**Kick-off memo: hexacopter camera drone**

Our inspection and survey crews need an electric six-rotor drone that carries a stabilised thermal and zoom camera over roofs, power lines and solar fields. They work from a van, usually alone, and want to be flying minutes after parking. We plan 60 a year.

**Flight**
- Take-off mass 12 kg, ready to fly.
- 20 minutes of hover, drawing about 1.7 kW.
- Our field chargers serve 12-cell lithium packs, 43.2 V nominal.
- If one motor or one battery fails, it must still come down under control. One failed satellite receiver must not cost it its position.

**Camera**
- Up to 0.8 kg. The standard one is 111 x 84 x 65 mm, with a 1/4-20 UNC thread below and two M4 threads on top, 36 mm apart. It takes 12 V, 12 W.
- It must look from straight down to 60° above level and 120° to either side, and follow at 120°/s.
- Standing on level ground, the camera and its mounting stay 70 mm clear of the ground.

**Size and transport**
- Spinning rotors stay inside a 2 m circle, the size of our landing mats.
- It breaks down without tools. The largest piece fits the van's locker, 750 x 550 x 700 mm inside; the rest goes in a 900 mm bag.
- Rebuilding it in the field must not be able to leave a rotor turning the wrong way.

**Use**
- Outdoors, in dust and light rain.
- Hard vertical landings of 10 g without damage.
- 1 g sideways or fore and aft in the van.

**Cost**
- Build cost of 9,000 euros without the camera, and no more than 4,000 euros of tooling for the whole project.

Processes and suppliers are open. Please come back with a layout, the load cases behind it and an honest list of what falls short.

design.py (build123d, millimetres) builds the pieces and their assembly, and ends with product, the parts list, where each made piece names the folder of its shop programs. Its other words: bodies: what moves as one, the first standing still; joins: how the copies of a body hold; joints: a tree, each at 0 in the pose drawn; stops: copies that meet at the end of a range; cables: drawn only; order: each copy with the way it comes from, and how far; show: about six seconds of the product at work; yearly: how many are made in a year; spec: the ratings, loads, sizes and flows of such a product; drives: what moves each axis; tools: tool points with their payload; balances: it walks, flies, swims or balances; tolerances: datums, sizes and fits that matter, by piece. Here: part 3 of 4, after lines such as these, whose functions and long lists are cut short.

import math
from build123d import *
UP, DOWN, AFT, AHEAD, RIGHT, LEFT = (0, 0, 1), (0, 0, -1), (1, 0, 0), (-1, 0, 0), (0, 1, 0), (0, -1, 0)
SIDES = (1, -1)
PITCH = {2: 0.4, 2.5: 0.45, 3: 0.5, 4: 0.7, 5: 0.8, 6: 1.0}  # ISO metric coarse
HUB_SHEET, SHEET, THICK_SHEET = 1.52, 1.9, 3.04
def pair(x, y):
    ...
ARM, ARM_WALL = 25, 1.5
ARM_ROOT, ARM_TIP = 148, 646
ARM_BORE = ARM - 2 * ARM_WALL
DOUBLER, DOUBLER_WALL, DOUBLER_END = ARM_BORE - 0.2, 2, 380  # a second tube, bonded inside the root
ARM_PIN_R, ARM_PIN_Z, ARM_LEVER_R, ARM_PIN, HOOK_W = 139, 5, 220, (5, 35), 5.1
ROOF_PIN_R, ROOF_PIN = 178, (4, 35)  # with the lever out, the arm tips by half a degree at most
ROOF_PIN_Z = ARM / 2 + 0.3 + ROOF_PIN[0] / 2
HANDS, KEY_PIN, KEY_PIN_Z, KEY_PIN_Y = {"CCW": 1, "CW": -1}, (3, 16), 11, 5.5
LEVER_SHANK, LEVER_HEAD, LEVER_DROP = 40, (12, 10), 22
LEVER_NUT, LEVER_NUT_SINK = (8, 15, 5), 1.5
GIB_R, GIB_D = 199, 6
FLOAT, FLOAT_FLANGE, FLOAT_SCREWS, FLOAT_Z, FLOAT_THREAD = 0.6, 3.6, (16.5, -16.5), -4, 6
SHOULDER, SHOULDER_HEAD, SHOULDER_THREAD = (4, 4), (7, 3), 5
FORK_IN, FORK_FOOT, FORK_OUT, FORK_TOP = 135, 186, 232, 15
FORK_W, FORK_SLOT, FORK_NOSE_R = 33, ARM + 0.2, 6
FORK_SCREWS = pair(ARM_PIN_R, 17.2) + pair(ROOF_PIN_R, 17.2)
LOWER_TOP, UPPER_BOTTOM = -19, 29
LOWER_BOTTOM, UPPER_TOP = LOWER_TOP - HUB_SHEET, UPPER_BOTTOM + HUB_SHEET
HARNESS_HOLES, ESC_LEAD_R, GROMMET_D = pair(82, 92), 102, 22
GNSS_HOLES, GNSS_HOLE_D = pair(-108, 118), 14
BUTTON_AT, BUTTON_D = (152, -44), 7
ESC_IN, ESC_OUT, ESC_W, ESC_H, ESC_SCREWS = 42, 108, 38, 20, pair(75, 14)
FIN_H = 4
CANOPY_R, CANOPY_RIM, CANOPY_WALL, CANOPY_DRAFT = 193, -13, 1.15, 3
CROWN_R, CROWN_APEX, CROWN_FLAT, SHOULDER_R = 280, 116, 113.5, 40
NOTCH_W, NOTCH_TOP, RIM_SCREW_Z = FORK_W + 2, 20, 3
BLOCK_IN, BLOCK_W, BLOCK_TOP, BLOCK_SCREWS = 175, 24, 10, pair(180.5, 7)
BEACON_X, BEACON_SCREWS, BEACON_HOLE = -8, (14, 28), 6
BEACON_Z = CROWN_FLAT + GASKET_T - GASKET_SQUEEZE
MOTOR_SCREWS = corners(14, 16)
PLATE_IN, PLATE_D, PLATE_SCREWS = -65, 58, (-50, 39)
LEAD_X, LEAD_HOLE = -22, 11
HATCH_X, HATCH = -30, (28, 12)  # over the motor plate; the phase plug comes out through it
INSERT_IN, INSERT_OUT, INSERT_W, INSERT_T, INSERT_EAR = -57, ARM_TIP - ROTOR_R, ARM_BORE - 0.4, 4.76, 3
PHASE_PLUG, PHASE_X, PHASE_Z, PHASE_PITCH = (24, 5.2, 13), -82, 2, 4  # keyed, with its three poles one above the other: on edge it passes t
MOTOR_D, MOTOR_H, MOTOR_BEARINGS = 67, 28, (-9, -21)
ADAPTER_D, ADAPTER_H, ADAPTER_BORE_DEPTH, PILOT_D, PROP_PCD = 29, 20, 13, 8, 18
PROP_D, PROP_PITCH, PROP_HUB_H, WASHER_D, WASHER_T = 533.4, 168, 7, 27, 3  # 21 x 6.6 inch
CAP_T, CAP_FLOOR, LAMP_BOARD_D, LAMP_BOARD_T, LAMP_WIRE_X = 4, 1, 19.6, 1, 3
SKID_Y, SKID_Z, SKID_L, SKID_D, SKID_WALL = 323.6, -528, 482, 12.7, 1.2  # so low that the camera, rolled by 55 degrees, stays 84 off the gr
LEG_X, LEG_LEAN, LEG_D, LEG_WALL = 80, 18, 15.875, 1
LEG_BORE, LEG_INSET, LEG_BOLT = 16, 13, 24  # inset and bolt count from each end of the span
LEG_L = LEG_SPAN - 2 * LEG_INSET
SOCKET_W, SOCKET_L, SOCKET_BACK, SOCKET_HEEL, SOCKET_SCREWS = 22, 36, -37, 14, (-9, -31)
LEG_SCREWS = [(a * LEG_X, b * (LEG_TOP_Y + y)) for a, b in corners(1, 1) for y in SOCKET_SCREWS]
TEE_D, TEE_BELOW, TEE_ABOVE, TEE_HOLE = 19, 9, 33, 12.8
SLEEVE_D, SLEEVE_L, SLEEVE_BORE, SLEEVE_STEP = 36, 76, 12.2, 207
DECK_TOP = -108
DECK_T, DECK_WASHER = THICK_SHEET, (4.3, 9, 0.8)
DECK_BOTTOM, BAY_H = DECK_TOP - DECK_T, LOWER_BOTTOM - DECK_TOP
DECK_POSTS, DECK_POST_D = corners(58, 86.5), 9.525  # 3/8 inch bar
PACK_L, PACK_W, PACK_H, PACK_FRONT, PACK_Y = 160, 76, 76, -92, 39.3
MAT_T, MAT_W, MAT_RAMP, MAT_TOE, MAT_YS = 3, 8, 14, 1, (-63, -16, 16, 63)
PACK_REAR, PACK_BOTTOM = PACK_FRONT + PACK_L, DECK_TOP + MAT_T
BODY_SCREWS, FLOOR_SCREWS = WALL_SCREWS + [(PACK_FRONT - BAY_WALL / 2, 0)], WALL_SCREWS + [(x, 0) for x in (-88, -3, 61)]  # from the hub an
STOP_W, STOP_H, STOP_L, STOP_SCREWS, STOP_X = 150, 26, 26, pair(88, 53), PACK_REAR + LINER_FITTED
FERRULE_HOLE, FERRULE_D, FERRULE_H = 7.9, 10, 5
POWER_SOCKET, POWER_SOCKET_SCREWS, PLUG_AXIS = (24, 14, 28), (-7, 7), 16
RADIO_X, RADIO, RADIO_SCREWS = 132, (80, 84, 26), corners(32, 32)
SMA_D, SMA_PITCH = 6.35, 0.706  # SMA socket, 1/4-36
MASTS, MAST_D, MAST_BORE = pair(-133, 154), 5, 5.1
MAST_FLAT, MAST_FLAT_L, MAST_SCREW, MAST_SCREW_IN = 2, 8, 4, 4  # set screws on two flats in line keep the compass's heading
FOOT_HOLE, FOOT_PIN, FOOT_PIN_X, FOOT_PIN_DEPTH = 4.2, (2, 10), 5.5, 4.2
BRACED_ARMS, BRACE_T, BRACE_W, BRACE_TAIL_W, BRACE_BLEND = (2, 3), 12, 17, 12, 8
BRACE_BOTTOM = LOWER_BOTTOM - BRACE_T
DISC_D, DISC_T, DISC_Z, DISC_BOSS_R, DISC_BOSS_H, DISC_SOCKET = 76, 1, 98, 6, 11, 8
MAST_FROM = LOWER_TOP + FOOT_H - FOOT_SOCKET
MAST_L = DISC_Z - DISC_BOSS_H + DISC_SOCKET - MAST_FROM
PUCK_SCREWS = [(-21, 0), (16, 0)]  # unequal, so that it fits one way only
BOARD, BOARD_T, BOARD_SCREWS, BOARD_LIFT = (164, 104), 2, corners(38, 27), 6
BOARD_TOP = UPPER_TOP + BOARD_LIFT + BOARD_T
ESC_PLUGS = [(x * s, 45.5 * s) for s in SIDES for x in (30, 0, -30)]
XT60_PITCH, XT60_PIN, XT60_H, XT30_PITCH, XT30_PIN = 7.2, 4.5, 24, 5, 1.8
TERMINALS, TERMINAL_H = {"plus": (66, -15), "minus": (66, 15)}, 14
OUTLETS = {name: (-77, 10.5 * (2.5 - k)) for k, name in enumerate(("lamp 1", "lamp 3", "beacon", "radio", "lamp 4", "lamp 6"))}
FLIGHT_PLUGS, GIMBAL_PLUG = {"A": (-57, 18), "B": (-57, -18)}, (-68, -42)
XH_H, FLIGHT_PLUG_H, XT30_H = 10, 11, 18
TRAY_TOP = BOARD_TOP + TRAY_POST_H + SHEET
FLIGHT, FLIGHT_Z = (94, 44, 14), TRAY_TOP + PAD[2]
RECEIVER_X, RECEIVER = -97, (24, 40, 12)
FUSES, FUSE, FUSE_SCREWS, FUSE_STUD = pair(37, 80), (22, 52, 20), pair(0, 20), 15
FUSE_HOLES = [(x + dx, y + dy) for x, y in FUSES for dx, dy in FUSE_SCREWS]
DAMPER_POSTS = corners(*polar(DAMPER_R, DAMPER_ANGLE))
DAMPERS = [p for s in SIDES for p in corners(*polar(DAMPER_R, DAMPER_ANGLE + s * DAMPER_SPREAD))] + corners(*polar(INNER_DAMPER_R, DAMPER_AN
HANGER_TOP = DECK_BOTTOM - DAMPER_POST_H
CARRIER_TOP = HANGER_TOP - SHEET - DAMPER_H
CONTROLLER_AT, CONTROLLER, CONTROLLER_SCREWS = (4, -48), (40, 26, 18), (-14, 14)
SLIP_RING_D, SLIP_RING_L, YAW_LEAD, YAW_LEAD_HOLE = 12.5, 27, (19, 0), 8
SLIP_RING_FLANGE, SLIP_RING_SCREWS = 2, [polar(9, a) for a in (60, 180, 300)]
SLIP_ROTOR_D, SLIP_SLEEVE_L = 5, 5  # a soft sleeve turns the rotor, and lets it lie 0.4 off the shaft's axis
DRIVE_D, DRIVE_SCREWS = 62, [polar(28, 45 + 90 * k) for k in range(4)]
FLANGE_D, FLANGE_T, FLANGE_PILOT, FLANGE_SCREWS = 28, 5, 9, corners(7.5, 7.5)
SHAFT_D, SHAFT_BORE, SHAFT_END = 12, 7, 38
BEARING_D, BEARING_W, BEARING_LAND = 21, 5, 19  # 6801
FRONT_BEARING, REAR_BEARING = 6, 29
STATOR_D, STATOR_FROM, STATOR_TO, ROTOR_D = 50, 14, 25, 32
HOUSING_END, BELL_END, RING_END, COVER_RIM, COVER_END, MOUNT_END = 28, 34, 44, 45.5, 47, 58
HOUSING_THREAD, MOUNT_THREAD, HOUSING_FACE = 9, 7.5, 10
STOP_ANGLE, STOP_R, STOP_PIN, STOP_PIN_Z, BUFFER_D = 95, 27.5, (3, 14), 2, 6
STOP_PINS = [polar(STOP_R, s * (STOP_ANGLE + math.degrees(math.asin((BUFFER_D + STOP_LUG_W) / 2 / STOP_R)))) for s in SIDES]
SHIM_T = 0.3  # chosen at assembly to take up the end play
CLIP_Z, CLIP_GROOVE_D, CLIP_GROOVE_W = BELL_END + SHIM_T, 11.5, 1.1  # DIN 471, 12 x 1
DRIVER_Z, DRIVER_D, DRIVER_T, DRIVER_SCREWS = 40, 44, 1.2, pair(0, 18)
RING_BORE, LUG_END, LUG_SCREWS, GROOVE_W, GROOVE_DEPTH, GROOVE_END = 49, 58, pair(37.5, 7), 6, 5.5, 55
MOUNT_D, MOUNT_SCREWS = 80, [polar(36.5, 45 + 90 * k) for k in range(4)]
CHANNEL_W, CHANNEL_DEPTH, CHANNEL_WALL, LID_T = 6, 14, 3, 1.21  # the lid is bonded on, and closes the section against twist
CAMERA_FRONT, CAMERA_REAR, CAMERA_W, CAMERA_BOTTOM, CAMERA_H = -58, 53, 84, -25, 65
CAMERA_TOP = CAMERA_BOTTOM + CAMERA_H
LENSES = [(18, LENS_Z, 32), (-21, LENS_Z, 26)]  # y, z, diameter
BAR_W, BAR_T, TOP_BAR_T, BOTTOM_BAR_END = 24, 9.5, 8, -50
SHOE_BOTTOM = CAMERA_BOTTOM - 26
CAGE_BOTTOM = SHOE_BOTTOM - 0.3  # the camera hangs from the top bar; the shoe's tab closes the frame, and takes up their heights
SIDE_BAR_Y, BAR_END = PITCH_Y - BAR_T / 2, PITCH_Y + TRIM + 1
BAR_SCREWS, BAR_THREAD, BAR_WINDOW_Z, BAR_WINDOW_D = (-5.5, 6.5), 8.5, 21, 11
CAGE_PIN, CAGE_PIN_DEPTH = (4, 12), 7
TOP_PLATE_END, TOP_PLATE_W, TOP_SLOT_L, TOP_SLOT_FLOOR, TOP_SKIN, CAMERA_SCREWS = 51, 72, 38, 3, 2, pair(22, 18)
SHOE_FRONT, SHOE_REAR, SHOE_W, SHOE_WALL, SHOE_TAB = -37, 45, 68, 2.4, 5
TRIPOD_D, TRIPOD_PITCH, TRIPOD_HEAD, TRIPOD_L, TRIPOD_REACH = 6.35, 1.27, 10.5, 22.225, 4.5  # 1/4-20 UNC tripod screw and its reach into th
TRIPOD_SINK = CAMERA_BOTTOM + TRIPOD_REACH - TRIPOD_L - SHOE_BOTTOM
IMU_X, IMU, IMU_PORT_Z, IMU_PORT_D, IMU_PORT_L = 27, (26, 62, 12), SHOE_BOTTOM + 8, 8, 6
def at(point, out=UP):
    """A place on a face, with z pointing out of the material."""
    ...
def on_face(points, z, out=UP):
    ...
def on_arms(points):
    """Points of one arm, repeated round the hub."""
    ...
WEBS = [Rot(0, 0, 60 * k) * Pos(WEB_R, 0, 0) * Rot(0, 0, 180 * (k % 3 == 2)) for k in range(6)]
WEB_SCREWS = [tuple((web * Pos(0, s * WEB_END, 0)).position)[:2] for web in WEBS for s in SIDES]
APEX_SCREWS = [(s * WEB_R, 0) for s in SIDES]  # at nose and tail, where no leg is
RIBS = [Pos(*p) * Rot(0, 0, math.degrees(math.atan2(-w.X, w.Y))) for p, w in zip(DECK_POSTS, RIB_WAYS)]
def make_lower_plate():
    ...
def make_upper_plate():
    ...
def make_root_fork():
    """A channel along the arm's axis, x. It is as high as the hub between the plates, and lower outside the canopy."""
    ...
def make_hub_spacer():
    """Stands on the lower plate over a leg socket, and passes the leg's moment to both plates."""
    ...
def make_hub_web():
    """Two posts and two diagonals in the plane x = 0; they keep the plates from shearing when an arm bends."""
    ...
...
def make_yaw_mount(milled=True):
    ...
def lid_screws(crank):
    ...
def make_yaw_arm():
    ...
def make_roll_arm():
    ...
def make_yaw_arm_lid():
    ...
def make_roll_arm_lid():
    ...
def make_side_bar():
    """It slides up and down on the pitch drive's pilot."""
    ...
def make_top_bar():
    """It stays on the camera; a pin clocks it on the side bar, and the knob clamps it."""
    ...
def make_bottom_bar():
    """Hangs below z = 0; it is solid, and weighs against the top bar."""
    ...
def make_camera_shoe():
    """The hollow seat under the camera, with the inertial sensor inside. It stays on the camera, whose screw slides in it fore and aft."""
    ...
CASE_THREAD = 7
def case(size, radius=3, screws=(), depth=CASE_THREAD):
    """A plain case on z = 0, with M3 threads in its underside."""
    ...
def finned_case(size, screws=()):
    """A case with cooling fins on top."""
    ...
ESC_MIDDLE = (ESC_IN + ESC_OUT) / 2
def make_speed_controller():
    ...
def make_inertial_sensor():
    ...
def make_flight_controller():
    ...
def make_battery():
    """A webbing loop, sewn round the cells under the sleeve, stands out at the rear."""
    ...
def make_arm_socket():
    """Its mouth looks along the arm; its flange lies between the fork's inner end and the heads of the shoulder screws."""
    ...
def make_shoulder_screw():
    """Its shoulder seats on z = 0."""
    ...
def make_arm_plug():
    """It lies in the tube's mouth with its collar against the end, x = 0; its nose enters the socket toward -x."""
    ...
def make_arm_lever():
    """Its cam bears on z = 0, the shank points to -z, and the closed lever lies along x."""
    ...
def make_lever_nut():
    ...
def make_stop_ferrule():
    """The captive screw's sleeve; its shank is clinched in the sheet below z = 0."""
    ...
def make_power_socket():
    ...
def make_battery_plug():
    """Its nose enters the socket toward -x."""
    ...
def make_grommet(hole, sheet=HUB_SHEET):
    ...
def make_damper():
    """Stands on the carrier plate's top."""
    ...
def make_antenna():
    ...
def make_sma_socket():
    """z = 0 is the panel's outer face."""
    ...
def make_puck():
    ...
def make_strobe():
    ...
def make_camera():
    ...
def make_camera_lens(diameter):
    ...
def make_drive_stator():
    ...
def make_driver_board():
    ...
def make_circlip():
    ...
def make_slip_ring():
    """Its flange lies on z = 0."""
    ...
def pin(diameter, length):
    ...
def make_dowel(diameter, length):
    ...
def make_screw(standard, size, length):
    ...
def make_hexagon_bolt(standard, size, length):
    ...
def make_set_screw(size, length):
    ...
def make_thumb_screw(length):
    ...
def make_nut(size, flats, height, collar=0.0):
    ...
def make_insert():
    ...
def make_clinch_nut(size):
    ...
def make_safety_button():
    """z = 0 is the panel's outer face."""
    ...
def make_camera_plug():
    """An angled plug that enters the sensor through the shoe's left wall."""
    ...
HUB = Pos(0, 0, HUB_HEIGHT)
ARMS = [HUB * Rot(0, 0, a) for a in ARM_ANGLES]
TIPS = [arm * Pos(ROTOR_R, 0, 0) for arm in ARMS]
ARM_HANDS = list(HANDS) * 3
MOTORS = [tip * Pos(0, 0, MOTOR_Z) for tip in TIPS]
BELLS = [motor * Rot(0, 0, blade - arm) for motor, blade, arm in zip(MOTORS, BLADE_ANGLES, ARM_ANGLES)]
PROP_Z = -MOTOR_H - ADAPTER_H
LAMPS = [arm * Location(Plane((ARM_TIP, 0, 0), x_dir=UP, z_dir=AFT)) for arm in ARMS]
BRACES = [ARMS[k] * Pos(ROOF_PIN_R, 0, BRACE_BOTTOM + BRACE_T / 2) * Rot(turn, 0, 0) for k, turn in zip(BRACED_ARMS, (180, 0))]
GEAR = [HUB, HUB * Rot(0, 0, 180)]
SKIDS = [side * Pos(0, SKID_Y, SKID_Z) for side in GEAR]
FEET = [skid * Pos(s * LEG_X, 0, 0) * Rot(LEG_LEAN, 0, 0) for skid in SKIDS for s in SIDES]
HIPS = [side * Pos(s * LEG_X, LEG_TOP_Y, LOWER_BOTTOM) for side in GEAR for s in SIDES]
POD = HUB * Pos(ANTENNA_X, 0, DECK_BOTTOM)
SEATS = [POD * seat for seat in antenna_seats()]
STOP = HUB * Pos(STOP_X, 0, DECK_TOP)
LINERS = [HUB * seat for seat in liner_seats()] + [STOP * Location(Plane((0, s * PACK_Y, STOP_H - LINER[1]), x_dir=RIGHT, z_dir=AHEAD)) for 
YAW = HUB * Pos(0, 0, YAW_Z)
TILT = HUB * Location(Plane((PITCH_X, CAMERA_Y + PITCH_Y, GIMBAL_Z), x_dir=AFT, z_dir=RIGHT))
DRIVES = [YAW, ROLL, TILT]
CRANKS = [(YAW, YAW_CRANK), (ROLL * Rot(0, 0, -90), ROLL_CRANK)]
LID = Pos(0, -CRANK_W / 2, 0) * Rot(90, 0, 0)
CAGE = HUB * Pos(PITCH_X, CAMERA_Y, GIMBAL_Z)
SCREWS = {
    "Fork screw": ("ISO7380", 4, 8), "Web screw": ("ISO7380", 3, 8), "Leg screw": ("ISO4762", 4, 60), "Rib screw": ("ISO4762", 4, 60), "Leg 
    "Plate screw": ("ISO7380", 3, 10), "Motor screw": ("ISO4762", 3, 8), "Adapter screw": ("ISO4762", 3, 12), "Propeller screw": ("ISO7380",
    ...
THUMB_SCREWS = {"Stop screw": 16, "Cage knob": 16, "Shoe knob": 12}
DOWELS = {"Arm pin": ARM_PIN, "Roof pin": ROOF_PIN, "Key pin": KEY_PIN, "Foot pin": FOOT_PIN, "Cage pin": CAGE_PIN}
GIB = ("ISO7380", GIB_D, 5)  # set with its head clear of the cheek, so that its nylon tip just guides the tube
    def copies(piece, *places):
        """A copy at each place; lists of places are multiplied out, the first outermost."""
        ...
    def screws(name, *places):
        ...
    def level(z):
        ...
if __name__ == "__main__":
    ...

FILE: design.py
    bearing_seats = [Pos(0, 0, z) for z in (FRONT_BEARING, REAR_BEARING)]
    assembly = Compound(children=[
        level(LOWER_BOTTOM) * make_lower_plate(),  # Lower plate-1
        level(UPPER_BOTTOM) * make_upper_plate(),  # Upper plate-1
        *copies(make_root_fork(), ARMS),  # Root fork
        *screws("Fork screw", [arm * p for k, arm in enumerate(ARMS) for p in on_face(FORK_SCREWS[:2] if k in BRACED_ARMS else FORK_SCREWS, LOWER_BOTTOM, DOWN)] + [arm * p for arm in ARMS for p in on_face(FORK_SCREWS, UPPER_TOP)]),  # Fork screw, thread lock
        *copies(make_hub_spacer(), HIPS, Pos(0, 0, HUB_SHEET)),  # Hub spacer
        *copies(make_hub_web(), HUB, WEBS),  # Hub web
        *copies(make_hub_rib(), HUB, RIBS),  # Hub rib
        *screws("Web screw", HUB, on_face(WEB_SCREWS, LOWER_BOTTOM, DOWN) + on_face(WEB_SCREWS + APEX_SCREWS, UPPER_TOP)),  # Web screw, thread lock
        *copies(make_grommet(GROMMET_D), HUB, on_face(HARNESS_HOLES, LOWER_BOTTOM) + on_face(HARNESS_HOLES + on_arms([(ESC_LEAD_R, 0)]), UPPER_BOTTOM)),  # Grommet
        *copies(make_grommet(GNSS_HOLE_D), HUB, on_face(GNSS_HOLES, LOWER_BOTTOM) + on_face(GNSS_HOLES, UPPER_BOTTOM)),  # GNSS grommet
        *copies(make_speed_controller(), ARMS, Pos(ESC_MIDDLE, 0, LOWER_TOP)),  # Speed controller
        *screws("Controller screw", ARMS, on_face(ESC_SCREWS, LOWER_TOP + ESC_H - FIN_H)),  # Controller screw, thread lock

        *copies(make_clinch_nut(3), HUB, on_face(on_arms(ESC_SCREWS), LOWER_BOTTOM, DOWN) + on_face(BOARD_SCREWS, UPPER_BOTTOM, DOWN)),  # Plate nut
        *copies(make_arm_socket(), ARMS),  # Arm socket
        *copies(make_shoulder_screw(), ARMS, [at((FORK_IN, y, FLOAT_Z), AHEAD) for y in FLOAT_SCREWS]),  # Socket screw, thread lock
        *copies(make_dowel(*ARM_PIN), ARMS, at((ARM_PIN_R, -ARM_PIN[1] / 2, ARM_PIN_Z), RIGHT)),  # Arm pin
        *copies(make_dowel(*ROOF_PIN), ARMS, at((ROOF_PIN_R, -ROOF_PIN[1] / 2, ROOF_PIN_Z), RIGHT)),  # Roof pin
        *copies(make_dowel(*KEY_PIN), [arm * at((ARM_PIN_R, HANDS[hand] * KEY_PIN_Y, KEY_PIN_Z), (0, HANDS[hand], 0)) for arm, hand in zip(ARMS, ARM_HANDS)]),  # Key pin
        *copies(make_screw(*GIB), ARMS, at((GIB_R, ARM / 2 + GIB[2], 0), RIGHT)),  # Gib screw
        HUB * at((*BUTTON_AT, LOWER_BOTTOM), DOWN) * make_safety_button(),  # Safety button-1
        HUB * at((*BUTTON_AT, LOWER_BOTTOM), DOWN) * make_nut(BUTTON_D, 10, 2),  # Button nut-1

        HUB * make_canopy(),  # Canopy-1
        level(LOWER_TOP) * make_canopy_seal(),  # Canopy seal-1
        *copies(make_canopy_block(), GEAR),  # Canopy block
        *copies(make_insert(), GEAR, at((RIM_SCREW_R - CANOPY_WALL - 0.2, 0, RIM_SCREW_Z), AFT)),  # Block insert
        *screws("Block screw", GEAR, on_face(BLOCK_SCREWS, LOWER_BOTTOM, DOWN)),  # Block screw
        *screws("Rim screw", GEAR, at((RIM_SCREW_R + 0.2, 0, RIM_SCREW_Z), AFT)),  # Rim screw, nylon patch
        level(CROWN_FLAT) * make_beacon_gasket(),  # Beacon gasket-1
        level(BEACON_Z) * make_beacon_plate(),  # Beacon plate-1
        HUB * Pos(BEACON_X, 0, BEACON_Z + THICK_SHEET) * make_strobe(),  # Strobe-1
        *screws("Beacon screw", HUB, on_face([(x, 0) for x in BEACON_SCREWS], BEACON_Z + THICK_SHEET)),  # Beacon screw
        *copies(make_nut(3, 5.5, 2.4, 1.6), HUB, on_face([(x, 0) for x in BEACON_SCREWS], CROWN_FLAT - CANOPY_WALL, DOWN)),  # Beacon nut

        *copies(make_arm(), ARMS),  # Arm
        *copies(make_arm_doubler(), ARMS),  # Arm doubler
        *copies(make_root_plug_ccw(), ARMS[0::2], Pos(ARM_ROOT, 0, 0)),  # Root plug CCW
        *copies(make_root_plug_cw(), ARMS[1::2], Pos(ARM_ROOT, 0, 0)),  # Root plug CW
        *copies(make_arm_plug(), ARMS, Pos(ARM_ROOT, 0, 0)),  # Arm plug
        *copies(make_arm_lever(), ARMS, Location(Plane((ARM_LEVER_R, FORK_W / 2, 0), x_dir=DOWN, z_dir=RIGHT))),  # Arm lever
        *copies(make_lever_nut(), ARMS, Location(Plane((ARM_LEVER_R, LEVER_NUT_SINK - FORK_W / 2, 0), x_dir=DOWN, z_dir=LEFT))),  # Lever nut
        *copies(case(PHASE_PLUG, 1), TIPS, Pos(PHASE_X + PHASE_PLUG[0] / 2, 0, PHASE_Z - PHASE_PLUG[2] / 2)),  # Phase plug
        *copies(make_tip_insert(), TIPS, Pos(0, 0, -ARM_BORE / 2)),  # Tip insert
        *copies(make_motor_plate(), MOTORS),  # Motor plate
        *screws("Plate screw", MOTORS, on_face([(x, 0) for x in PLATE_SCREWS], 0, DOWN)),  # Plate screw, thread lock
        *copies(ring(LEAD_HOLE - 1.8, LEAD_HOLE + 0.04, THICK_SHEET + ARM_WALL + INSERT_T), MOTORS, Pos(LEAD_X, 0, 0)),  # Lead bush
        *copies(make_motor_base(), MOTORS),  # Motor base
        *copies(make_motor_stator(), MOTORS),  # Motor stator
        *copies(ring(6, 15, 5), MOTORS, [Pos(0, 0, z) for z in MOTOR_BEARINGS]),  # Motor bearing
        *copies(make_motor_bell(), BELLS),  # Motor bell
        *screws("Motor screw", MOTORS, on_face(MOTOR_SCREWS, THICK_SHEET)),  # Motor screw, thread lock
        *copies(make_propeller_adapter(), BELLS, Pos(0, 0, -MOTOR_H)),  # Propeller adapter
        *screws("Adapter screw", BELLS, on_face(ADAPTER_SCREWS, PROP_Z + ADAPTER_BORE_DEPTH, DOWN)),  # Adapter screw, thread lock
        *copies(make_propeller(1), BELLS[0::2], Pos(0, 0, PROP_Z)),  # Propeller CCW
        *copies(make_propeller(-1), BELLS[1::2], Pos(0, 0, PROP_Z)),  # Propeller CW
        *copies(make_propeller_washer(), BELLS, Pos(0, 0, PROP_Z - PROP_HUB_H)),  # Propeller washer
        *screws("Propeller screw", BELLS, on_face(PROP_SCREWS, PROP_Z - PROP_HUB_H - WASHER_T, DOWN)),  # Propeller screw, thread lock
        *copies(make_lamp_cap(), LAMPS),  # Lamp cap
        *copies(make_lamp_board(), LAMPS, Pos(0, 0, CAP_FLOOR)),  # Lamp board
        *copies(make_lens(), LAMPS, Pos(0, 0, CAP_FLOOR + LAMP_BOARD_T)),  # Lens

        *copies(make_leg_socket(), HIPS),  # Leg socket
        *screws("Leg screw", HUB, on_face(LEG_SCREWS, UPPER_TOP)),  # Leg screw, thread lock
        *copies(make_leg(), FEET, Pos(0, 0, LEG_INSET)),  # Leg
        *screws("Leg bolt", HIPS, at(LEG_WAY * LEG_BOLT + Vector(SOCKET_W / 2, 0, 0), AFT)),  # Leg bolt
        *copies(make_nut(4, 7, 3.2, 1.8), HIPS, at(LEG_WAY * LEG_BOLT - Vector(SOCKET_W / 2, 0, 0), AHEAD)),  # Leg nut
        *copies(make_t_joint(), FEET),  # T-joint
        *screws("Foot bolt", FEET, at((0, TEE_D / 2, LEG_BOLT), RIGHT)),  # Foot bolt
        *copies(make_nut(4, 7, 3.2, 1.8), FEET, at((0, -TEE_D / 2, LEG_BOLT), LEFT)),  # Foot nut
        *copies(make_skid(), SKIDS),  # Skid
        *copies(make_skid_sleeve(), SKIDS, [at((k * SLEEVE_STEP, 0, 0), AFT) for k in (-1, 0, 1)]),  # Skid sleeve

        level(DECK_BOTTOM) * make_deck(),  # Deck-1
        *copies(make_deck_post(), HUB, on_face(DECK_POSTS, DECK_TOP)),  # Deck post
        *screws("Rib screw", HUB, on_face(DECK_POSTS, UPPER_TOP + DECK_WASHER[2])),  # Rib screw, thread lock
        *screws("Deck screw", HUB, on_face(DECK_POSTS, DECK_BOTTOM - DECK_WASHER[2], DOWN)),  # Deck screw, thread lock
        *copies(ring(*DECK_WASHER), HUB, on_face(DECK_POSTS, DECK_BOTTOM, DOWN) + on_face(DECK_POSTS, UPPER_TOP)),  # Deck washer
        level(DECK_TOP) * make_lower_body(),  # Lower body-1
        *copies(make_insert(), HUB, on_face(BODY_SCREWS, LOWER_BOTTOM) + on_face(FLOOR_SCREWS, DECK_TOP, DOWN)),  # Body insert
        *screws("Body screw", HUB, on_face(BODY_SCREWS, LOWER_TOP)),  # Body screw, nylon patch
        *screws("Floor screw", HUB, on_face(FLOOR_SCREWS, DECK_BOTTOM, DOWN)),  # Floor screw, nylon patch
        *copies(make_bay_liner(), LINERS),  # Bay liner
        *copies(make_battery_mat(), HUB, on_face([(0, y) for y in MAT_YS], DECK_TOP)),  # Battery mat
        *copies(make_battery(), HUB, on_face(pair(PACK_FRONT + PACK_L / 2, PACK_Y), PACK_BOTTOM)),  # Battery
        STOP * make_battery_stop(),  # Battery stop-1
        *copies(make_stop_ferrule(), HUB, on_face(STOP_SCREWS, DECK_TOP + SHEET)),  # Stop ferrule
        *copies(make_clinch_nut(4), HUB, on_face(STOP_SCREWS, DECK_BOTTOM, DOWN)),  # Stop nut
        *copies(make_thumb_screw(THUMB_SCREWS["Stop screw"]), HUB, on_face(STOP_SCREWS, DECK_TOP + SHEET + FERRULE_H)),  # Stop screw
        *copies(make_power_socket(), HUB, on_face(HARNESS_HOLES, DECK_TOP)),  # Battery socket
        *copies(make_battery_plug(), HUB, on_face(HARNESS_HOLES, DECK_TOP), Pos(POWER_SOCKET[0] / 2, 0, 0)),  # Battery plug
        HUB * Pos(RADIO_X, 0, DECK_BOTTOM) * Rot(180, 0, 0) * finned_case(RADIO, RADIO_SCREWS),  # Radio-1
        *screws("Unit screw", HUB, on_face(SOCKET_HOLES, DECK_BOTTOM, DOWN) + on_face(RADIO_HOLES, DECK_TOP) + on_face(CONTROLLER_HOLES, CARRIER_TOP - SHEET, DOWN) + on_face(FUSE_HOLES, UPPER_BOTTOM, DOWN)),  # Unit screw, thread lock
        POD * make_antenna_pod(),  # Antenna pod-1
        *screws("Pod screw", HUB, on_face(POD_HOLES, DECK_TOP)),  # Pod screw
        *copies(make_sma_socket(), SEATS),  # Antenna socket
        *copies(make_nut(SMA_D, 8, 2), SEATS),  # Antenna nut
        *copies(make_antenna(), SEATS, Pos(0, 0, 2)),  # Antenna

        *copies(make_mast_foot(), HUB, on_face(MASTS, LOWER_TOP)),  # Mast foot
        *copies(make_mast_brace(), BRACES),  # Mast brace
        *screws("Brace screw", [ARMS[k] for k in BRACED_ARMS], on_face(FORK_SCREWS[2:], BRACE_BOTTOM, DOWN)),  # Brace screw, thread lock
        *screws("Mast screw", HUB, on_face(MASTS, BRACE_BOTTOM, DOWN)),  # Mast screw, thread lock
        *copies(make_dowel(*FOOT_PIN), HUB, on_face(MASTS, LOWER_TOP), Pos(FOOT_PIN_X, 0, FOOT_PIN_DEPTH - FOOT_PIN[1])),  # Foot pin
        *copies(make_mast(), HUB, on_face(MASTS, MAST_FROM)),  # Mast
        *copies(make_set_screw(3, MAST_SCREW), HUB, on_face(MASTS, MAST_FROM), [at((-MAST_FLAT - MAST_SCREW, 0, z), AHEAD) for z in (MAST_SCREW_IN, MAST_L - MAST_SCREW_IN)]),  # Mast set screw, nylon patch
        *copies(make_ground_disc(), HUB, on_face(MASTS, DISC_Z)),  # Ground disc
        *copies(make_puck(), HUB, on_face(MASTS, DISC_Z + DISC_T)),  # GNSS puck
        *screws("Puck screw", HUB, on_face(MASTS, DISC_Z), on_face(PUCK_SCREWS, 0, DOWN)),  # Puck screw, nylon patch

        level(BOARD_TOP - BOARD_T) * make_power_board(),  # Power board-1
        *copies(make_board_spacer(), HUB, on_face(BOARD_SCREWS, UPPER_TOP)),  # Board spacer
        *screws("Board screw", HUB, on_face(BOARD_SCREWS, TRAY_TOP)),  # Board screw, thread lock
        *copies(case((15.5, 8, XT60_H), 2), HUB, on_face(ESC_PLUGS, BOARD_TOP)),  # Controller plug
        *copies(case((12, 12, TERMINAL_H), 1), HUB, on_face(TERMINALS.values(), BOARD_TOP)),  # Power terminal
        *copies(case((5.8, 7.4, XH_H), 0.6), HUB, on_face(OUTLETS.values(), BOARD_TOP)),  # Outlet plug
        *copies(case((6.4, 17.5, FLIGHT_PLUG_H), 0.6), HUB, on_face(FLIGHT_PLUGS.values(), BOARD_TOP)),  # Flight plug
        HUB * Pos(*GIMBAL_PLUG, BOARD_TOP) * case((10.2, 5.2, XT30_H), 1.5),  # Gimbal plug-1
        *copies(make_tray_post(), HUB, on_face(BOARD_SCREWS, BOARD_TOP)),  # Tray post
        level(TRAY_TOP - SHEET) * make_avionics_tray(),  # Avionics tray-1
        level(TRAY_TOP) * make_damping_pad(),  # Damping pad-1
        level(FLIGHT_Z) * make_flight_controller(),  # Flight controller-1
        *copies(case(FUSE, 3, FUSE_SCREWS), HUB, on_face(FUSES, UPPER_TOP)),  # Main fuse
        HUB * Pos(RECEIVER_X, 0, UPPER_TOP) * case(RECEIVER),  # Receiver-1
        *screws("Post screw", HUB, on_face(DAMPER_POSTS, DECK_TOP) + on_face(DAMPER_POSTS, HANGER_TOP - SHEET, DOWN)),  # Post screw, thread lock

        *copies(make_damper_post(), HUB, on_face(DAMPER_POSTS, HANGER_TOP)),  # Damper post
        level(HANGER_TOP - SHEET) * make_hanger_plate(),  # Hanger plate-1
        *copies(make_damper(), HUB, on_face(DAMPERS, CARRIER_TOP)),  # Damper
        level(CARRIER_TOP - SHEET) * make_carrier_plate(),  # Carrier plate-1
        HUB * Pos(*CONTROLLER_AT, CARRIER_TOP) * case(CONTROLLER, 3, [(x, 0) for x in CONTROLLER_SCREWS]),  # Gimbal controller-1
        HUB * Pos(*YAW_LEAD, CARRIER_TOP - SHEET) * make_grommet(YAW_LEAD_HOLE, SHEET),  # Gimbal grommet-1
        level(CARRIER_TOP) * make_slip_ring(),  # Slip ring-1
        *screws("Slip ring screw", HUB, on_face(SLIP_RING_SCREWS, CARRIER_TOP + SLIP_RING_FLANGE)),  # Slip ring screw, thread lock
        level(CARRIER_TOP - SLIP_RING_L) * pin(SLIP_ROTOR_D, 14),  # Slip ring rotor-1
        YAW * Pos(0, 0, SHAFT_END - SLIP_SLEEVE_L) * ring(SLIP_ROTOR_D - 0.04, SHAFT_BORE + 0.04, SLIP_SLEEVE_L),  # Slip ring sleeve-1
        YAW * make_yaw_mount(),  # Yaw mount-1
        *screws("Mount screw", HUB, on_face(MOUNT_SCREWS, CARRIER_TOP)),  # Mount screw, thread lock
        *copies(make_drive_housing(), DRIVES),  # Drive housing
        *copies(make_drive_stator(), DRIVES),  # Drive stator
        *copies(make_drive_shaft(), DRIVES),  # Drive shaft
        *copies(ring(SHAFT_D + 0.05, ROTOR_D, STATOR_TO - STATOR_FROM), DRIVES, Pos(0, 0, STATOR_FROM)),  # Drive rotor
        *copies(ring(SHAFT_D, 14.9, BEARING_W), DRIVES, bearing_seats),  # Bearing inner ring
        *copies(ring(15.4, BEARING_D, BEARING_W), DRIVES, bearing_seats),  # Bearing outer ring
        *copies(make_end_bell(), DRIVES),  # End bell
        *copies(ring(SHAFT_D + 0.1, 15, SHIM_T), DRIVES, Pos(0, 0, BELL_END)),  # Shim
        *copies(make_circlip(), DRIVES, Pos(0, 0, CLIP_Z)),  # Circlip
        *copies(ring(SHAFT_D + 0.05, 20, 2), DRIVES, Pos(0, 0, SHAFT_END - 2)),  # Encoder magnet
        *copies(make_driver_board(), DRIVES),  # Encoder and driver
        *screws("Driver screw", DRIVES, on_face(DRIVER_SCREWS, DRIVER_Z + DRIVER_T)),  # Driver screw, thread lock
        *copies(make_dowel(*STOP_PIN), DRIVES[1:], on_face(STOP_PINS, STOP_PIN_Z)),  # Stop pin
        *copies(ring(STOP_PIN[0] - 0.04, BUFFER_D, HOUSING_FACE - STOP_PIN_Z), DRIVES[1:], on_face(STOP_PINS, STOP_PIN_Z)),  # Stop buffer
        *copies(make_dust_cup(), DRIVES),  # Dust cup
        *copies(make_drive_ring(), DRIVES[1:]),  # Drive ring
        *copies(make_drive_cover(), DRIVES[1:]),  # Drive cover
        *screws("Drive screw", DRIVES, on_face(DRIVE_SCREWS, COVER_RIM)),  # Drive screw, thread lock
        *screws("Flange screw", DRIVES[:2], on_face(FLANGE_SCREWS, -CHANNEL_WALL, DOWN)),  # Flange screw, thread lock
        *copies(make_hexagon_bolt(*SCREWS["Trim screw"]), TILT, on_face(FLANGE_SCREWS, -BAR_T, DOWN)),  # Trim screw, nylon patch
        *screws("Lug screw", DRIVES[1:], on_face(LUG_SCREWS, RING_END)),  # Lug screw, thread lock
        CRANKS[0][0] * make_yaw_arm(),  # Yaw arm-1
        CRANKS[0][0] * LID * make_yaw_arm_lid(),  # Yaw arm lid-1
        CRANKS[1][0] * make_roll_arm(),  # Roll arm-1
        CRANKS[1][0] * LID * make_roll_arm_lid(),  # Roll arm lid-1
        *screws("Lid screw", [place * LID * p for place, crank in CRANKS for p in on_face(lid_screws(crank), LID_T)]),  # Lid screw, thread lock

        CAGE * make_side_bar(),  # Side bar-1
        CAGE * Pos(BAR_SCREWS[1], SIDE_BAR_Y, CAMERA_TOP - CAGE_PIN_DEPTH) * make_dowel(*CAGE_PIN),  # Cage pin-1
        CAGE * Pos(0, 0, CAMERA_TOP) * make_top_bar(),  # Top bar-1
        CAGE * Pos(0, 0, CAGE_BOTTOM) * make_bottom_bar(),  # Bottom bar-1
        *screws("Bar screw", CAGE, on_face([(x, SIDE_BAR_Y) for x in BAR_SCREWS], CAGE_BOTTOM - BAR_T, DOWN)),  # Bar screw, nylon patch
        CAGE * Pos(BAR_SCREWS[0], SIDE_BAR_Y, CAMERA_TOP + TOP_BAR_T) * make_thumb_screw(THUMB_SCREWS["Cage knob"]),  # Cage knob-1
        CAGE * make_camera_shoe(),  # Camera shoe-1
        CAGE * at((0, BOTTOM_BAR_END - SHOE_TAB, CAGE_BOTTOM - BAR_T / 2), LEFT) * make_thumb_screw(THUMB_SCREWS["Shoe knob"]),  # Shoe knob-1
        CAGE * Pos(IMU_X, 0, SHOE_BOTTOM + SHOE_WALL) * make_inertial_sensor(),  # Inertial sensor-1
        CAGE * make_camera_plug(),  # Camera plug-1
        CAGE * make_camera(),  # Camera-1
        CAGE * at((CAMERA_FRONT + 9, *LENSES[0][:2]), AHEAD) * make_camera_lens(LENSES[0][2]),  # Zoom lens-1
        CAGE * at((CAMERA_FRONT + 9, *LENSES[1][:2]), AHEAD) * make_camera_lens(LENSES[1][2]),  # Thermal lens-1
        CAGE * at((0, 0, SHOE_BOTTOM + TRIPOD_SINK), DOWN) * make_screw("ISO4762", TRIPOD_D, TRIPOD_L),  # Tripod screw-1
        *screws("Camera screw", CAGE, on_face(CAMERA_SCREWS, CAMERA_TOP + TOP_SLOT_FLOOR)),  # Camera screw, nylon patch
    ])


# ---------------------------------------------------------------- Product

# Screws in metal get thread lock, unless they have a lock nut. Those that the user sets have a nylon patch, and so have those that touch plastic.
LOCKS = {name: "thread lock" for name in SCREWS if name not in ("Leg bolt", "Foot bolt", "Beacon screw", "Block screw", "Pod screw")}
LOCKS |= dict.fromkeys(("Rim screw", "Body screw", "Floor screw", "Trim screw", "Bar screw", "Camera screw", "Mast set screw", "Puck screw"), "nylon patch") | {"Socket screw": "thread lock"}


def full_name(piece):
    return f"{piece}, {LOCKS[piece]}" if piece in LOCKS else piece


def named(piece, first=1, count=1):
    return [f"{full_name(piece)}-{first + k}" for k in range(count)]


def share(piece, owner, count=1):
    """The copies of a piece that belong to one arm, leg or drive (counted from 0)."""
    return named(piece, owner * count + 1, count)


def spot(place, x=0, y=0, z=0):
    return [round(v, 3) for v in (place * Pos(x, y, z)).position]


def way(place, direction):
    return [round(v, 5) for v in (place * Pos(direction)).position - place.position]


def put(names, direction=None, travel=40, place=HUB):
    step = {"put": [names] if isinstance(names, str) else names}
    return step | {"from": way(place, direction), "travel": travel} if direction else step


def group(name, *steps):
    return {"group": name, "steps": list(steps)}


def made(name, material, finish, **more):
    return {name: {"folder": name.lower().replace(" ", "_").replace("-", "_"), "material": material, "finish": finish} | more}


def bought(name, what, finish, grams, material="plastic", **more):
    return {name: {"bought": what, "finish": finish, "material": material, "grams": grams} | more}


def thread(size, start, end, male=False, pitch=None):
    return {"male": male, "d": size, "pitch": pitch or PITCH[size], "from": list(start), "to": list(end)}


def threads_in(points, z0, z1, size=3):
    return [thread(size, (x, y, z0), (x, y, z1)) for x, y in points]


ALLOY, HARD_ALLOY, BENT_ALLOY = "aluminium 6061-T6", "aluminium 7075-T6", "aluminium 5052-H32"
BLACK, GREY, BRIGHT, BLACK_PLASTIC = "#1b1c1e anodised", "#34373b anodised", "aluminium", "#19191b plastic"
MOTOR = "brushless outrunner motor 6007 KV160, 12S, 24 A, 900 W, on two 696 bearings"
TORQUE_MOTOR = "frameless torque motor 50 x 11, 48 V winding, 0.4 N m rated, 1.1 N m peak at 1.5 A"
CAMERA = "thermal and zoom camera 12 V 12 W"
SLIP_RING = "capsule slip ring 12.5 mm, 12 ways, 2 A"
ARM_CONNECTOR = "keyed floating blind-mate connector, three poles of 30 A and two of 2 A"
CAPTIVE_SCREW = "captive panel thumb screw M4x16 with nylon patch, in its clinch-in ferrule"

CARBON, LAY_UP = "#2a2c30 plastic", "roll-wrapped, 120 GPa along it and 9 GPa in shear"

pieces = {}
for name in ("Lower plate", "Upper plate", "Motor plate", "Deck", "Avionics tray", "Hanger plate", "Carrier plate", "Hub spacer", "Hub web", "Hub rib", "Damper post", "Tray post", "Board spacer", "Propeller adapter", "Propeller washer",
             "Leg socket", "Mast foot", "Ground disc", "Yaw mount", "Drive housing", "End bell", "Drive ring", "Drive cover", "Yaw arm", "Yaw arm lid", "Roll arm", "Roll arm lid", "Side bar", "Top bar", "Bottom bar", "Tip insert"):
    pieces |= made(name, ALLOY, BLACK)
for name in ("T-joint", "Deck post"):
    pieces |= made(name, ALLOY, GREY)
for name in ("Root fork", "Root plug CCW", "Root plug CW", "Beacon plate"):
    pieces |= made(name, ALLOY, BRIGHT)
for name in ("Lower body", "Canopy block", "Lamp cap", "Antenna pod", "Dust cup", "Camera shoe", "Battery mat"):
    pieces |= made(name, "PA12", BLACK_PLASTIC)
for name, (standard, size, length) in SCREWS.items():
    bright = name.startswith(("Motor", "Foot", "Rim", "Beacon"))
    pieces[full_name(name)] = {"bought": f"{standard} {'' if standard == 'TAPPING' else 'M'}{size}x{length}", "material": "stainless steel 304", "finish": "stainless steel" if bright else "blackened steel"}
for name, length in THUMB_SCREWS.items():
    pieces |= bought(name, CAPTIVE_SCREW if name == "Stop screw" else f"knurled thumb screw DIN 464 M4x{length} with nylon patch", "blackened steel", 9, "stainless steel 304", threads=[thread(4, (0, 0, 0), (0, 0, -length), True)])
for name, what in {"Deck washer": "ISO7089 M4", "Leg nut": "ISO10511 M4", "Foot nut": "ISO10511 M4", "Beacon nut": "ISO10511 M3", "Mast set screw": f"ISO4026 M3x{MAST_SCREW}", "Stop nut": "CLINCH M4", "Plate nut": "CLINCH M3"}.items():
    pieces[full_name(name)] = {"bought": what, "material": "stainless steel 304", "finish": "stainless steel"}
for name, (diameter, length) in DOWELS.items():
    pieces[name] = {"bought": f"ISO2338 {diameter}x{length}", "material": "stainless steel 420", "finish": "stainless steel"}
for name, what in {"Block insert": "INSERT M3x4", "Body insert": "INSERT M3x4", "Bearing inner ring": "BEARING 6801", "Bearing outer ring": "BEARING 6801"}.items():
    pieces[name] = {"bought": what}
pieces |= {
    **made("Canopy", "ASA", "white plastic"),
    **made("Drive shaft", HARD_ALLOY, BRIGHT),
    **made("Battery stop", BENT_ALLOY, BLACK),
    **made("Canopy seal", "foam", "black rubber"),
    **made("Damping pad", "foam", "black rubber"),
    **made("Bay liner", "foam", "black rubber"),
    **made("Mast", "stainless steel 316", "blackened steel"),  # not magnetic, for the compass
    **made("Beacon gasket", "rubber EPDM", "black rubber"),
    **made("Skid sleeve", "foam", "#6a2428 rubber"),
    **made("Lens", "acrylic", "clear"),
    **made("Power board", "FR4", "green plastic"),
    **made("Lamp board", "FR4", "white plastic"),
    **made("Mast brace", ALLOY, BLACK),
    **bought("Motor base", MOTOR, BLACK, 26, "aluminium", threads=threads_in(MOTOR_SCREWS, 0, -5.5)),
    **bought("Motor stator", MOTOR, "copper", 86, "copper"),
    **bought("Motor bearing", MOTOR, "steel", 4, "steel"),
    **bought("Motor bell", MOTOR, BLACK, 58, "aluminium", threads=threads_in(ADAPTER_SCREWS, -MOTOR_H, 6 - MOTOR_H)),
    **bought("Propeller CCW", "carbon propeller 21 x 6.6 inch, anticlockwise", "#3a3c44 plastic", 42, "carbon fibre"),
    **bought("Propeller CW", "carbon propeller 21 x 6.6 inch, clockwise", "#3a3c44 plastic", 42, "carbon fibre"),
    **bought("Speed controller", "brushless speed controller 12S 60 A, sensorless, potted, with its current limit set to 24 A", BLACK, 60, "aluminium"),
    # The tubes come from their maker cut to length and drilled
    **bought("Arm", f"carbon fibre square tube {ARM} x {ARM} x {ARM_WALL}, {LAY_UP}, {ARM_TIP - ARM_ROOT} long", CARBON, 107, "carbon fibre"),
    **bought("Arm doubler", f"telescoping carbon fibre square tube {DOUBLER} x {DOUBLER} x {DOUBLER_WALL}, {LAY_UP}, {DOUBLER_END - ARM_ROOT} long", CARBON, 56, "carbon fibre"),
    **bought("Leg", f"carbon fibre tube 5/8 inch x {LEG_WALL}, {LEG_L:.0f} long", CARBON, 37, "carbon fibre"),
    **bought("Skid", f"carbon fibre tube 1/2 inch x {SKID_WALL}, {SKID_L} long", CARBON, 32, "carbon fibre"),
    **bought("Arm lever", f"cam clamping lever M5x{LEVER_SHANK}, closing past centre", "blackened steel", 14, "stainless steel 304", threads=[thread(5, (0, 0, -24), (0, 0, -LEVER_SHANK), True)]),
    **bought("Lever nut", "slot nut M5, 8 x 15", "blackened steel", 3.4, "stainless steel 304", threads=[thread(5, (0, 0, 0), (0, 0, LEVER_NUT[2]))]),
    **bought("Gib screw", f"nylon button head screw M{GIB_D}x{GIB[2]:g}", BLACK_PLASTIC, 0.3, "PA6", threads=[thread(GIB_D, (0, 0, 0), (0, 0, -GIB[2]), True)]),
    **bought(full_name("Socket screw"), f"shoulder screw M3, shoulder {SHOULDER[0]} x {SHOULDER[1]}", "stainless steel", 1.4, "stainless steel 304", threads=[thread(3, (0, 0, 0), (0, 0, -SHOULDER_THREAD), True)]),
    **bought("Arm socket", f"socket of a {ARM_CONNECTOR}", BLACK_PLASTIC, 6),
    **bought("Arm plug", f"plug of a {ARM_CONNECTOR}", BLACK_PLASTIC, 4),
    **bought("Phase plug", "keyed three-pole plug and socket, 20 A, 30 A peak", BLACK_PLASTIC, 4),
    **bought("Stop ferrule", CAPTIVE_SCREW, "blackened steel", 2.5, "stainless steel 304"),
    **bought("Battery", "Li-ion battery pack 12S2P 43.2 V 8.4 Ah, 90 A, with protection board, thermistor, status lead and pull loop", "#2b2c30 plastic", 1780),
    **bought("Main fuse", "slow bolt-down fuse 80 A 58 V, 120 A for 90 s, in a holder with a lid", BLACK_PLASTIC, 42, threads=threads_in(FUSE_SCREWS, 0, CASE_THREAD)),
    **bought("Battery socket", "XT90 anti-spark panel socket 90 A, 120 A peak, with two signal pins", "#c8551e plastic", 14, threads=threads_in([(x, 0) for x in POWER_SOCKET_SCREWS], 0, CASE_THREAD)),
    **bought("Battery plug", "XT90 plug 90 A, 120 A peak, with two signal pins", "#c8551e plastic", 8),
    **bought("Controller plug", "XT60 board socket with its plug, 60 A", "yellow plastic", 7),
    **bought("Power terminal", "M5 power terminal on 16 pins with ring lug, 160 A", "brass", 8, "brass"),
    **bought("Outlet plug", "JST XH 2-way socket with its plug, 3 A", "white plastic", 0.5),
    **bought("Flight plug", "JST XA 6-way socket with its latching plug, 3 A a way", "white plastic", 1.5),
    **bought("Gimbal plug", "XT30 board socket with its plug, 15 A", "yellow plastic", 2),
    **bought("Safety button", "sealed push button 7 mm, 5 V 20 mA", "red plastic", 4, threads=[thread(BUTTON_D, (0, 0, -1), (0, 0, 4), True, 0.75)]),
    **bought("Button nut", "panel nut M7x0.75", "stainless steel", 0.5, "stainless steel 304", threads=[thread(BUTTON_D, (0, 0, 0), (0, 0, 2), False, 0.75)]),
    **bought("Grommet", f"rubber grommet for a {GROMMET_D} mm hole", "black rubber", 1.5, "rubber EPDM"),
    **bought("GNSS grommet", f"rubber grommet for a {GNSS_HOLE_D} mm hole", "black rubber", 0.8, "rubber EPDM"),
    **bought("Gimbal grommet", f"rubber grommet for an {YAW_LEAD_HOLE} mm hole", "black rubber", 0.3, "rubber EPDM"),
    **bought("Slip ring sleeve", f"soft silicone tube {SLIP_ROTOR_D} x {SHAFT_BORE}, {SLIP_SLEEVE_L} long", "black rubber", 0.1, "silicone"),
    **bought("Lead bush", f"rubber cable sleeve for an {LEAD_HOLE} mm hole", "black rubber", 0.4, "rubber EPDM"),
    **bought("Flight controller", "flight controller 5 V 2.5 W with three inertial sensors and two barometers", "#e0701c plastic", 73),
    **bought("Receiver", "control receiver 5 V 0.5 W with a coaxial antenna socket", BLACK_PLASTIC, 12),
    **bought("Radio", "video and telemetry radio 12 V 10 W", BLACK, 130, "aluminium", threads=threads_in(RADIO_SCREWS, 0, CASE_THREAD)),
    **bought("Antenna socket", "SMA bulkhead socket on a coaxial lead", "brass", 3, "brass", threads=[thread(SMA_D, (0, 0, -1), (0, 0, 8), True, SMA_PITCH)]),
    **bought("Antenna nut", "SMA nut 1/4-36", "brass", 0.5, "brass", threads=[thread(SMA_D, (0, 0, 0), (0, 0, 2), False, SMA_PITCH)]),
    **bought("Antenna", "dipole antenna 5 dBi with SMA plug", "#2c2e31 plastic", 18, threads=[thread(SMA_D, (0, 0, 0), (0, 0, 7), False, SMA_PITCH)]),
    **bought("GNSS puck", "GNSS receiver with compass 5 V 0.5 W", "#2c2e31 plastic", 42, threads=threads_in(PUCK_SCREWS, 0, CASE_THREAD)),
    **bought("Strobe", "anti-collision strobe 12 V 1 W", "#d8dadc plastic", 6),
    **bought("Damper", "silicone damping ball for hanging loads, 60 Shore A, 500 g", "black rubber", 4, "silicone"),
    **bought("Gimbal controller", "three-axis gimbal controller 48 V 1 W", "#8c1c1c paint", 28, "aluminium", threads=threads_in([(x, 0) for x in CONTROLLER_SCREWS], 0, CASE_THREAD)),
    **bought("Slip ring", SLIP_RING, BLACK_PLASTIC, 7),
    **bought("Slip ring rotor", SLIP_RING, BLACK_PLASTIC, 1),
    **bought("Drive stator", TORQUE_MOTOR, "copper", 66, "steel"),
    **bought("Drive rotor", TORQUE_MOTOR, "steel", 30, "steel"),
    **bought("Stop pin", f"hardened dowel pin ISO 8734 {STOP_PIN[0]}x{STOP_PIN[1]}", "steel", 0.8, "stainless steel 420"),
    **bought("Stop buffer", f"rubber tube {STOP_PIN[0]} x {BUFFER_D}, 70 Shore A, {HOUSING_FACE - STOP_PIN_Z} long", "black rubber", 0.2, "rubber NBR"),
    **bought("Shim", "shim ring 12 x 15, 0.1 to 0.7 thick", "stainless steel", 0.2, "stainless steel 304"),
    **bought("Circlip", "circlip DIN 471 12x1", "blackened steel", 0.5, "spring steel", flexible=True),
    **bought("Encoder magnet", "encoder ring magnet 20 x 12 x 2", "steel", 3, "magnet"),
    **bought("Encoder and driver", "servo driver board 48 V 2 A with 14-bit magnetic encoder", "green plastic", 8),
    **bought("Inertial sensor", "camera interface 48 V 0.5 W with inertial sensor and the camera's converter", BLACK_PLASTIC, 18),
    **bought("Camera plug", "keyed camera plug, power and video", "white plastic", 3),
    **bought("Camera", CAMERA, "#202325 paint", 640, "aluminium", threads=threads_in(CAMERA_SCREWS, CAMERA_TOP, CAMERA_TOP - 6, 4) + [thread(TRIPOD_D, (0, 0, CAMERA_BOTTOM), (0, 0, CAMERA_BOTTOM + 7), False, TRIPOD_PITCH)]),
    **bought("Zoom lens", CAMERA, "#10141c plastic", 8, "glass"),
    **bought("Thermal lens", CAMERA, "#3c3448 plastic", 6, "glass"),
    **bought("Tripod screw", "socket cap screw 1/4-20 UNC x 7/8 with nylon patch", "blackened steel", 7, "stainless steel 304", threads=[thread(TRIPOD_D, (0, 0, 0), (0, 0, -TRIPOD_L), True, TRIPOD_PITCH)]),
}

PROPELLERS, ROOT_PLUGS = ([f"{piece} {hand}-{k // 2 + 1}" for k, hand in enumerate(ARM_HANDS)] for piece in ("Propeller", "Root plug"))
BOARD_PLUGS = [*named("Controller plug", 1, 6), *named("Power terminal", 1, 2), *named("Outlet plug", 1, len(OUTLETS)), *named("Flight plug", 1, 2), "Gimbal plug-1"]
TOP_INSERTS, FLOOR_INSERTS = named("Body insert", 1, len(BODY_SCREWS)), named("Body insert", len(BODY_SCREWS) + 1, len(FLOOR_SCREWS))


def turning_half(k):
    return [n for piece, count in (("Drive shaft", 1), ("Drive rotor", 1), ("Bearing inner ring", 2), ("Shim", 1), ("Circlip", 1), ("Encoder magnet", 1), ("Dust cup", 1)) for n in share(piece, k, count)]


def standing_half(k):
    own = (("Drive housing", 1), ("Drive stator", 1), ("Bearing outer ring", 2), ("End bell", 1), ("Encoder and driver", 1), ("Driver screw", 2), ("Drive screw", 4))
    return [n for piece, count in own for n in share(piece, k, count)] + share("Drive ring", k - 1) + share("Drive cover", k - 1) + share("Lug screw", k - 1, 2) + share("Stop pin", k - 1, 2) + share("Stop buffer", k - 1, 2)


bodies = {
    "frame": ["Lower plate-1"],
    **{f"rotor {k + 1}": [*share("Motor bell", k), *share("Propeller adapter", k), *share("Adapter screw", k, 2), PROPELLERS[k], *share("Propeller washer", k), *share("Propeller screw", k, 2)] for k in range(6)},
    "yaw link": ["Yaw arm-1", "Yaw arm lid-1", "Slip ring rotor-1", "Slip ring sleeve-1", *share("Lid screw", 0, 3), *share("Flange screw", 0, 4), *turning_half(0), *standing_half(1)],
    "roll link": ["Roll arm-1", "Roll arm lid-1", *share("Lid screw", 1, 3), *share("Flange screw", 1, 4), *turning_half(1), *standing_half(2)],
    "camera link": ["Side bar-1", "Cage pin-1", "Top bar-1", "Bottom bar-1", "Cage knob-1", "Camera shoe-1", "Shoe knob-1", "Inertial sensor-1", "Camera plug-1", "Camera-1", "Zoom lens-1", "Thermal lens-1", "Tripod screw-1",
                    *named("Trim screw", 1, 4), *named("Bar screw", 1, 2), *named("Camera screw", 1, 2), *turning_half(2)],
}

joins = [
    *[[f"{piece}-{k}", f"Arm-{k}", "glue"] for k in range(1, 7) for piece in ("Arm doubler", "Tip insert")],
    *[[plug, f"Arm doubler-{k + 1}", "glue"] for k in range(6) for plug in (ROOT_PLUGS[k], f"Arm plug-{k + 1}")],
    *[[f"Lever nut-{k}", f"Root fork-{k}", "glue"] for k in range(1, 7)],
    *[[f"{piece}-{k}", f"Root fork-{k}", "press"] for k in range(1, 7) for piece in ("Arm pin", "Roof pin", "Key pin")],
    *[[f"{a}-{k}", f"{b}-{k}", "glue"] for k in range(1, 7) for a, b in (("Lamp cap", "Arm"), ("Lamp board", "Lamp cap"), ("Lens", "Lamp cap"))],
    *[[f"Leg-{k}", f"Leg socket-{k}", "glue"] for k in range(1, 5)],  # epoxy takes the play out; the cross bolt is the second hold
    *[[f"T-joint-{k + 1}", f"Skid-{k // 2 + 1}", "glue"] for k in range(4)],
    *[join for k in (1, 2) for join in ([f"Mast-{k}", f"Ground disc-{k}", "glue"], [f"Mast-{k}", f"Mast foot-{k}", "glue"], [f"Foot pin-{k}", f"Mast foot-{k}", "press"])],
    *[[f"Skid sleeve-{k + 1}", f"Skid-{k // 3 + 1}", "glue"] for k in range(6)],  # slid on over wet contact cement
    *[[f"{piece}-{k + 1}", "Upper plate-1" if k > 1 else "Lower plate-1", "snap"] for piece, count in (("Grommet", 10), ("GNSS grommet", 4)) for k in range(count)],
    ["Gimbal grommet-1", "Carrier plate-1", "snap"],
    ["Cage pin-1", "Side bar-1", "press"],
    *[[f"Stop buffer-{k}", f"Stop pin-{k}", "press"] for k in range(1, 5)],
    *[[f"Stop pin-{k + 1}", f"Drive housing-{k // 2 + 2}", "press"] for k in range(4)],
    *[[f"{arm} lid-1", f"{arm}-1", "glue"] for arm in ("Yaw arm", "Roll arm")],
    *[[f"Lead bush-{k}", f"Motor plate-{k}", "press"] for k in range(1, 7)],
    *[[f"Damper-{k}", plate, "snap"] for k in range(1, len(DAMPERS) + 1) for plate in ("Hanger plate-1", "Carrier plate-1")],
    *[[f"Block insert-{k}", f"Canopy block-{k}", "press"] for k in (1, 2)],  # knurled and set with heat
    *[[insert, "Lower body-1", "press"] for insert in TOP_INSERTS + FLOOR_INSERTS],
    *[[nut, plate, "press"] for nuts, plate in ((named("Stop nut", 1, 2), "Deck-1"), (named("Stop ferrule", 1, 2), "Battery stop-1"), (named("Plate nut", 1, 12), "Lower plate-1"), (named("Plate nut", 13, 4), "Upper plate-1")) for nut in nuts],  # clinched
    # Plugs hold by their sprung contacts, and pull out by hand
    *[[f"Battery plug-{k}", f"Battery socket-{k}", "press"] for k in (1, 2)],
    *[[f"Arm plug-{k}", f"Arm socket-{k}", "press"] for k in range(1, 7)],
    ["Camera plug-1", "Inertial sensor-1", "press"],
    # Only the socket is soldered; the plug or lug that is drawn with it comes off
    *[[part, "Power board-1", "solder"] for part in BOARD_PLUGS],
    # Adhesive tape, whose thickness is left out
    *[[liner, "Lower body-1", "glue"] for liner in named("Bay liner", 1, 4)],
    *[[liner, "Battery stop-1", "glue"] for liner in named("Bay liner", 5, 2)],
    *[[mat, "Deck-1", "glue"] for mat in named("Battery mat", 1, len(MAT_YS))],
    *[[a + "-1", b + "-1", "glue"] for a, b in (("Canopy seal", "Lower plate"), ("Strobe", "Beacon plate"), ("Damping pad", "Avionics tray"), ("Flight controller", "Damping pad"), ("Receiver", "Upper plate"),
                                                ("Inertial sensor", "Camera shoe"))],
    *[["Slip ring sleeve-1", other, "press"] for other in ("Slip ring rotor-1", "Drive shaft-1")],
    *[[f"{a}-{k}", f"{b}-{k}", "glue"] for k in (1, 2, 3) for a, b in (("Drive stator", "Drive housing"), ("Drive rotor", "Drive shaft"), ("Encoder magnet", "Drive shaft"), ("Dust cup", "Drive shaft"))],
    *[[f"Circlip-{k}", f"Drive shaft-{k}", "snap"] for k in (1, 2, 3)],
    *[[f"Bearing inner ring-{k + 1}", f"Drive shaft-{k // 2 + 1}", "press"] for k in range(6)],
    *[[f"Bearing outer ring-{k + 1}", f"{'End bell' if k % 2 else 'Drive housing'}-{k // 2 + 1}", "glue"] for k in range(6)],
]

GIMBAL_AXES = [("yaw", "frame", "yaw link", 150), ("roll", "yaw link", "roll link", STOP_ANGLE), ("pitch", "roll link", "camera link", STOP_ANGLE)]
stops = [{"joint": joint, "at": s * STOP_ANGLE, "between": [f"Drive shaft-{k + 2}", buffer]} for k, joint in enumerate(("roll", "pitch")) for s, buffer in zip(SIDES, share("Stop buffer", k, 2))]
joints = [
    *[{"name": f"rotor {k + 1}", "type": "hinge", "on": "frame", "moves": f"rotor {k + 1}", "at": spot(MOTORS[k], z=-MOTOR_H / 2), "axis": list(UP)} for k in range(6)],
    *[{"name": name, "type": "hinge", "on": on, "moves": moves, "at": spot(place, z=STATOR_FROM), "axis": way(place, UP), "range": [-limit, limit]} for (name, on, moves, limit), place in zip(GIMBAL_AXES, DRIVES)],
]
drives = [
    *[{"joint": f"rotor {k}", "by": [f"Motor stator-{k}", f"Motor bell-{k}"], "rated": 0.75, "peak": 1.4, "speed": 30000} for k in range(1, 7)],
    *[{"joint": axis[0], "by": [f"Drive stator-{k + 1}", f"Drive rotor-{k + 1}"], "rated": 0.4, "peak": 1.1, "speed": 180} for k, axis in enumerate(GIMBAL_AXES)],
]


def arm_steps(k):
    """The phase plug is mated outside the tube and pushed in through the hatch; the motor follows on its plate."""
    arm, to_hatch = ARMS[k], HATCH_X - PHASE_X - PHASE_PLUG[0] / 2
    motor = share("Motor base", k) + share("Motor stator", k) + share("Motor bearing", k, 2) + share("Motor bell", k)
    steps = [put(share("Arm", k)), put(share("Arm doubler", k), AHEAD, DOUBLER_END - ARM_ROOT + 10, arm), put(ROOT_PLUGS[k], AHEAD, 90, arm), put(share("Arm plug", k), AHEAD, 25, arm), put(share("Tip insert", k), AFT, 115, arm),
             put(share("Phase plug", k)) | {"path": [way(arm, (to_hatch, 0, 0)), [0, 0, -30]]},
             group(f"motor {k + 1}", put(share("Motor plate", k)), put(share("Lead bush", k), UP, 15), put(motor, DOWN), put(share("Motor screw", k, 4), UP), put(share("Propeller adapter", k), DOWN), put(share("Adapter screw", k, 2), DOWN)),
             put(f"@motor {k + 1}", DOWN), put(share("Plate screw", k, 2), DOWN)]
    steps += [put(share(part, k), AFT, 30, arm) for part in ("Lamp cap", "Lamp board", "Lens")]
    return [group(f"arm {k + 1}", *steps), put(f"@arm {k + 1}", AFT, 115, arm), put(share("Arm lever", k), RIGHT, 45, arm)]


def fork_steps(k):
    arm = ARMS[k]
    pins = [put(share("Arm pin", k) + share("Roof pin", k), RIGHT, 45, arm), put(share("Key pin", k), (0, HANDS[ARM_HANDS[k]], 0), 20, arm)]
    return [group(f"fork {k + 1}", put(share("Root fork", k)), *pins, put(share("Gib screw", k), RIGHT, 10, arm), put(share("Lever nut", k), LEFT, 10, arm), put(share("Arm socket", k), AHEAD, 20, arm),
                  put(share("Socket screw", k, 2), AHEAD, 15, arm)), put(f"@fork {k + 1}", UP, 55)]


def mast_steps(k):
    lower, upper = share("Mast set screw", k, 2)
    return [group(f"mast {k + 1}", put(share("Ground disc", k)), put(share("Mast", k), DOWN, 20), put(upper, AHEAD, 15), put(share("GNSS puck", k), UP), put(share("Puck screw", k, 2), DOWN, 15)),
            put(f"@mast {k + 1}", UP), put(lower, AHEAD, 15)]


def gear_steps(k):
    side, foot = GEAR[k], FEET[2 * k]
    rear, middle, front = share("Skid sleeve", k, 3)
    near, far = share("T-joint", k, 2)
    steps = [put(share("Skid", k)), put(middle, AFT, 290, side), put(near, AFT, 180, side), put(far, AHEAD, 180, side), put(front, AFT, 85, side), put(rear, AHEAD, 85, side),
             put(share("Leg", k, 2), UP, 30, foot), put(share("Foot bolt", k, 2), RIGHT, 30, foot), put(share("Foot nut", k, 2), LEFT, 15, foot)]
    return [group(f"skid {k + 1}", *steps), put(f"@skid {k + 1}", DOWN, 40, foot), put(share("Leg bolt", k, 2), AFT, 35, side), put(share("Leg nut", k, 2), AHEAD, 15, side)]
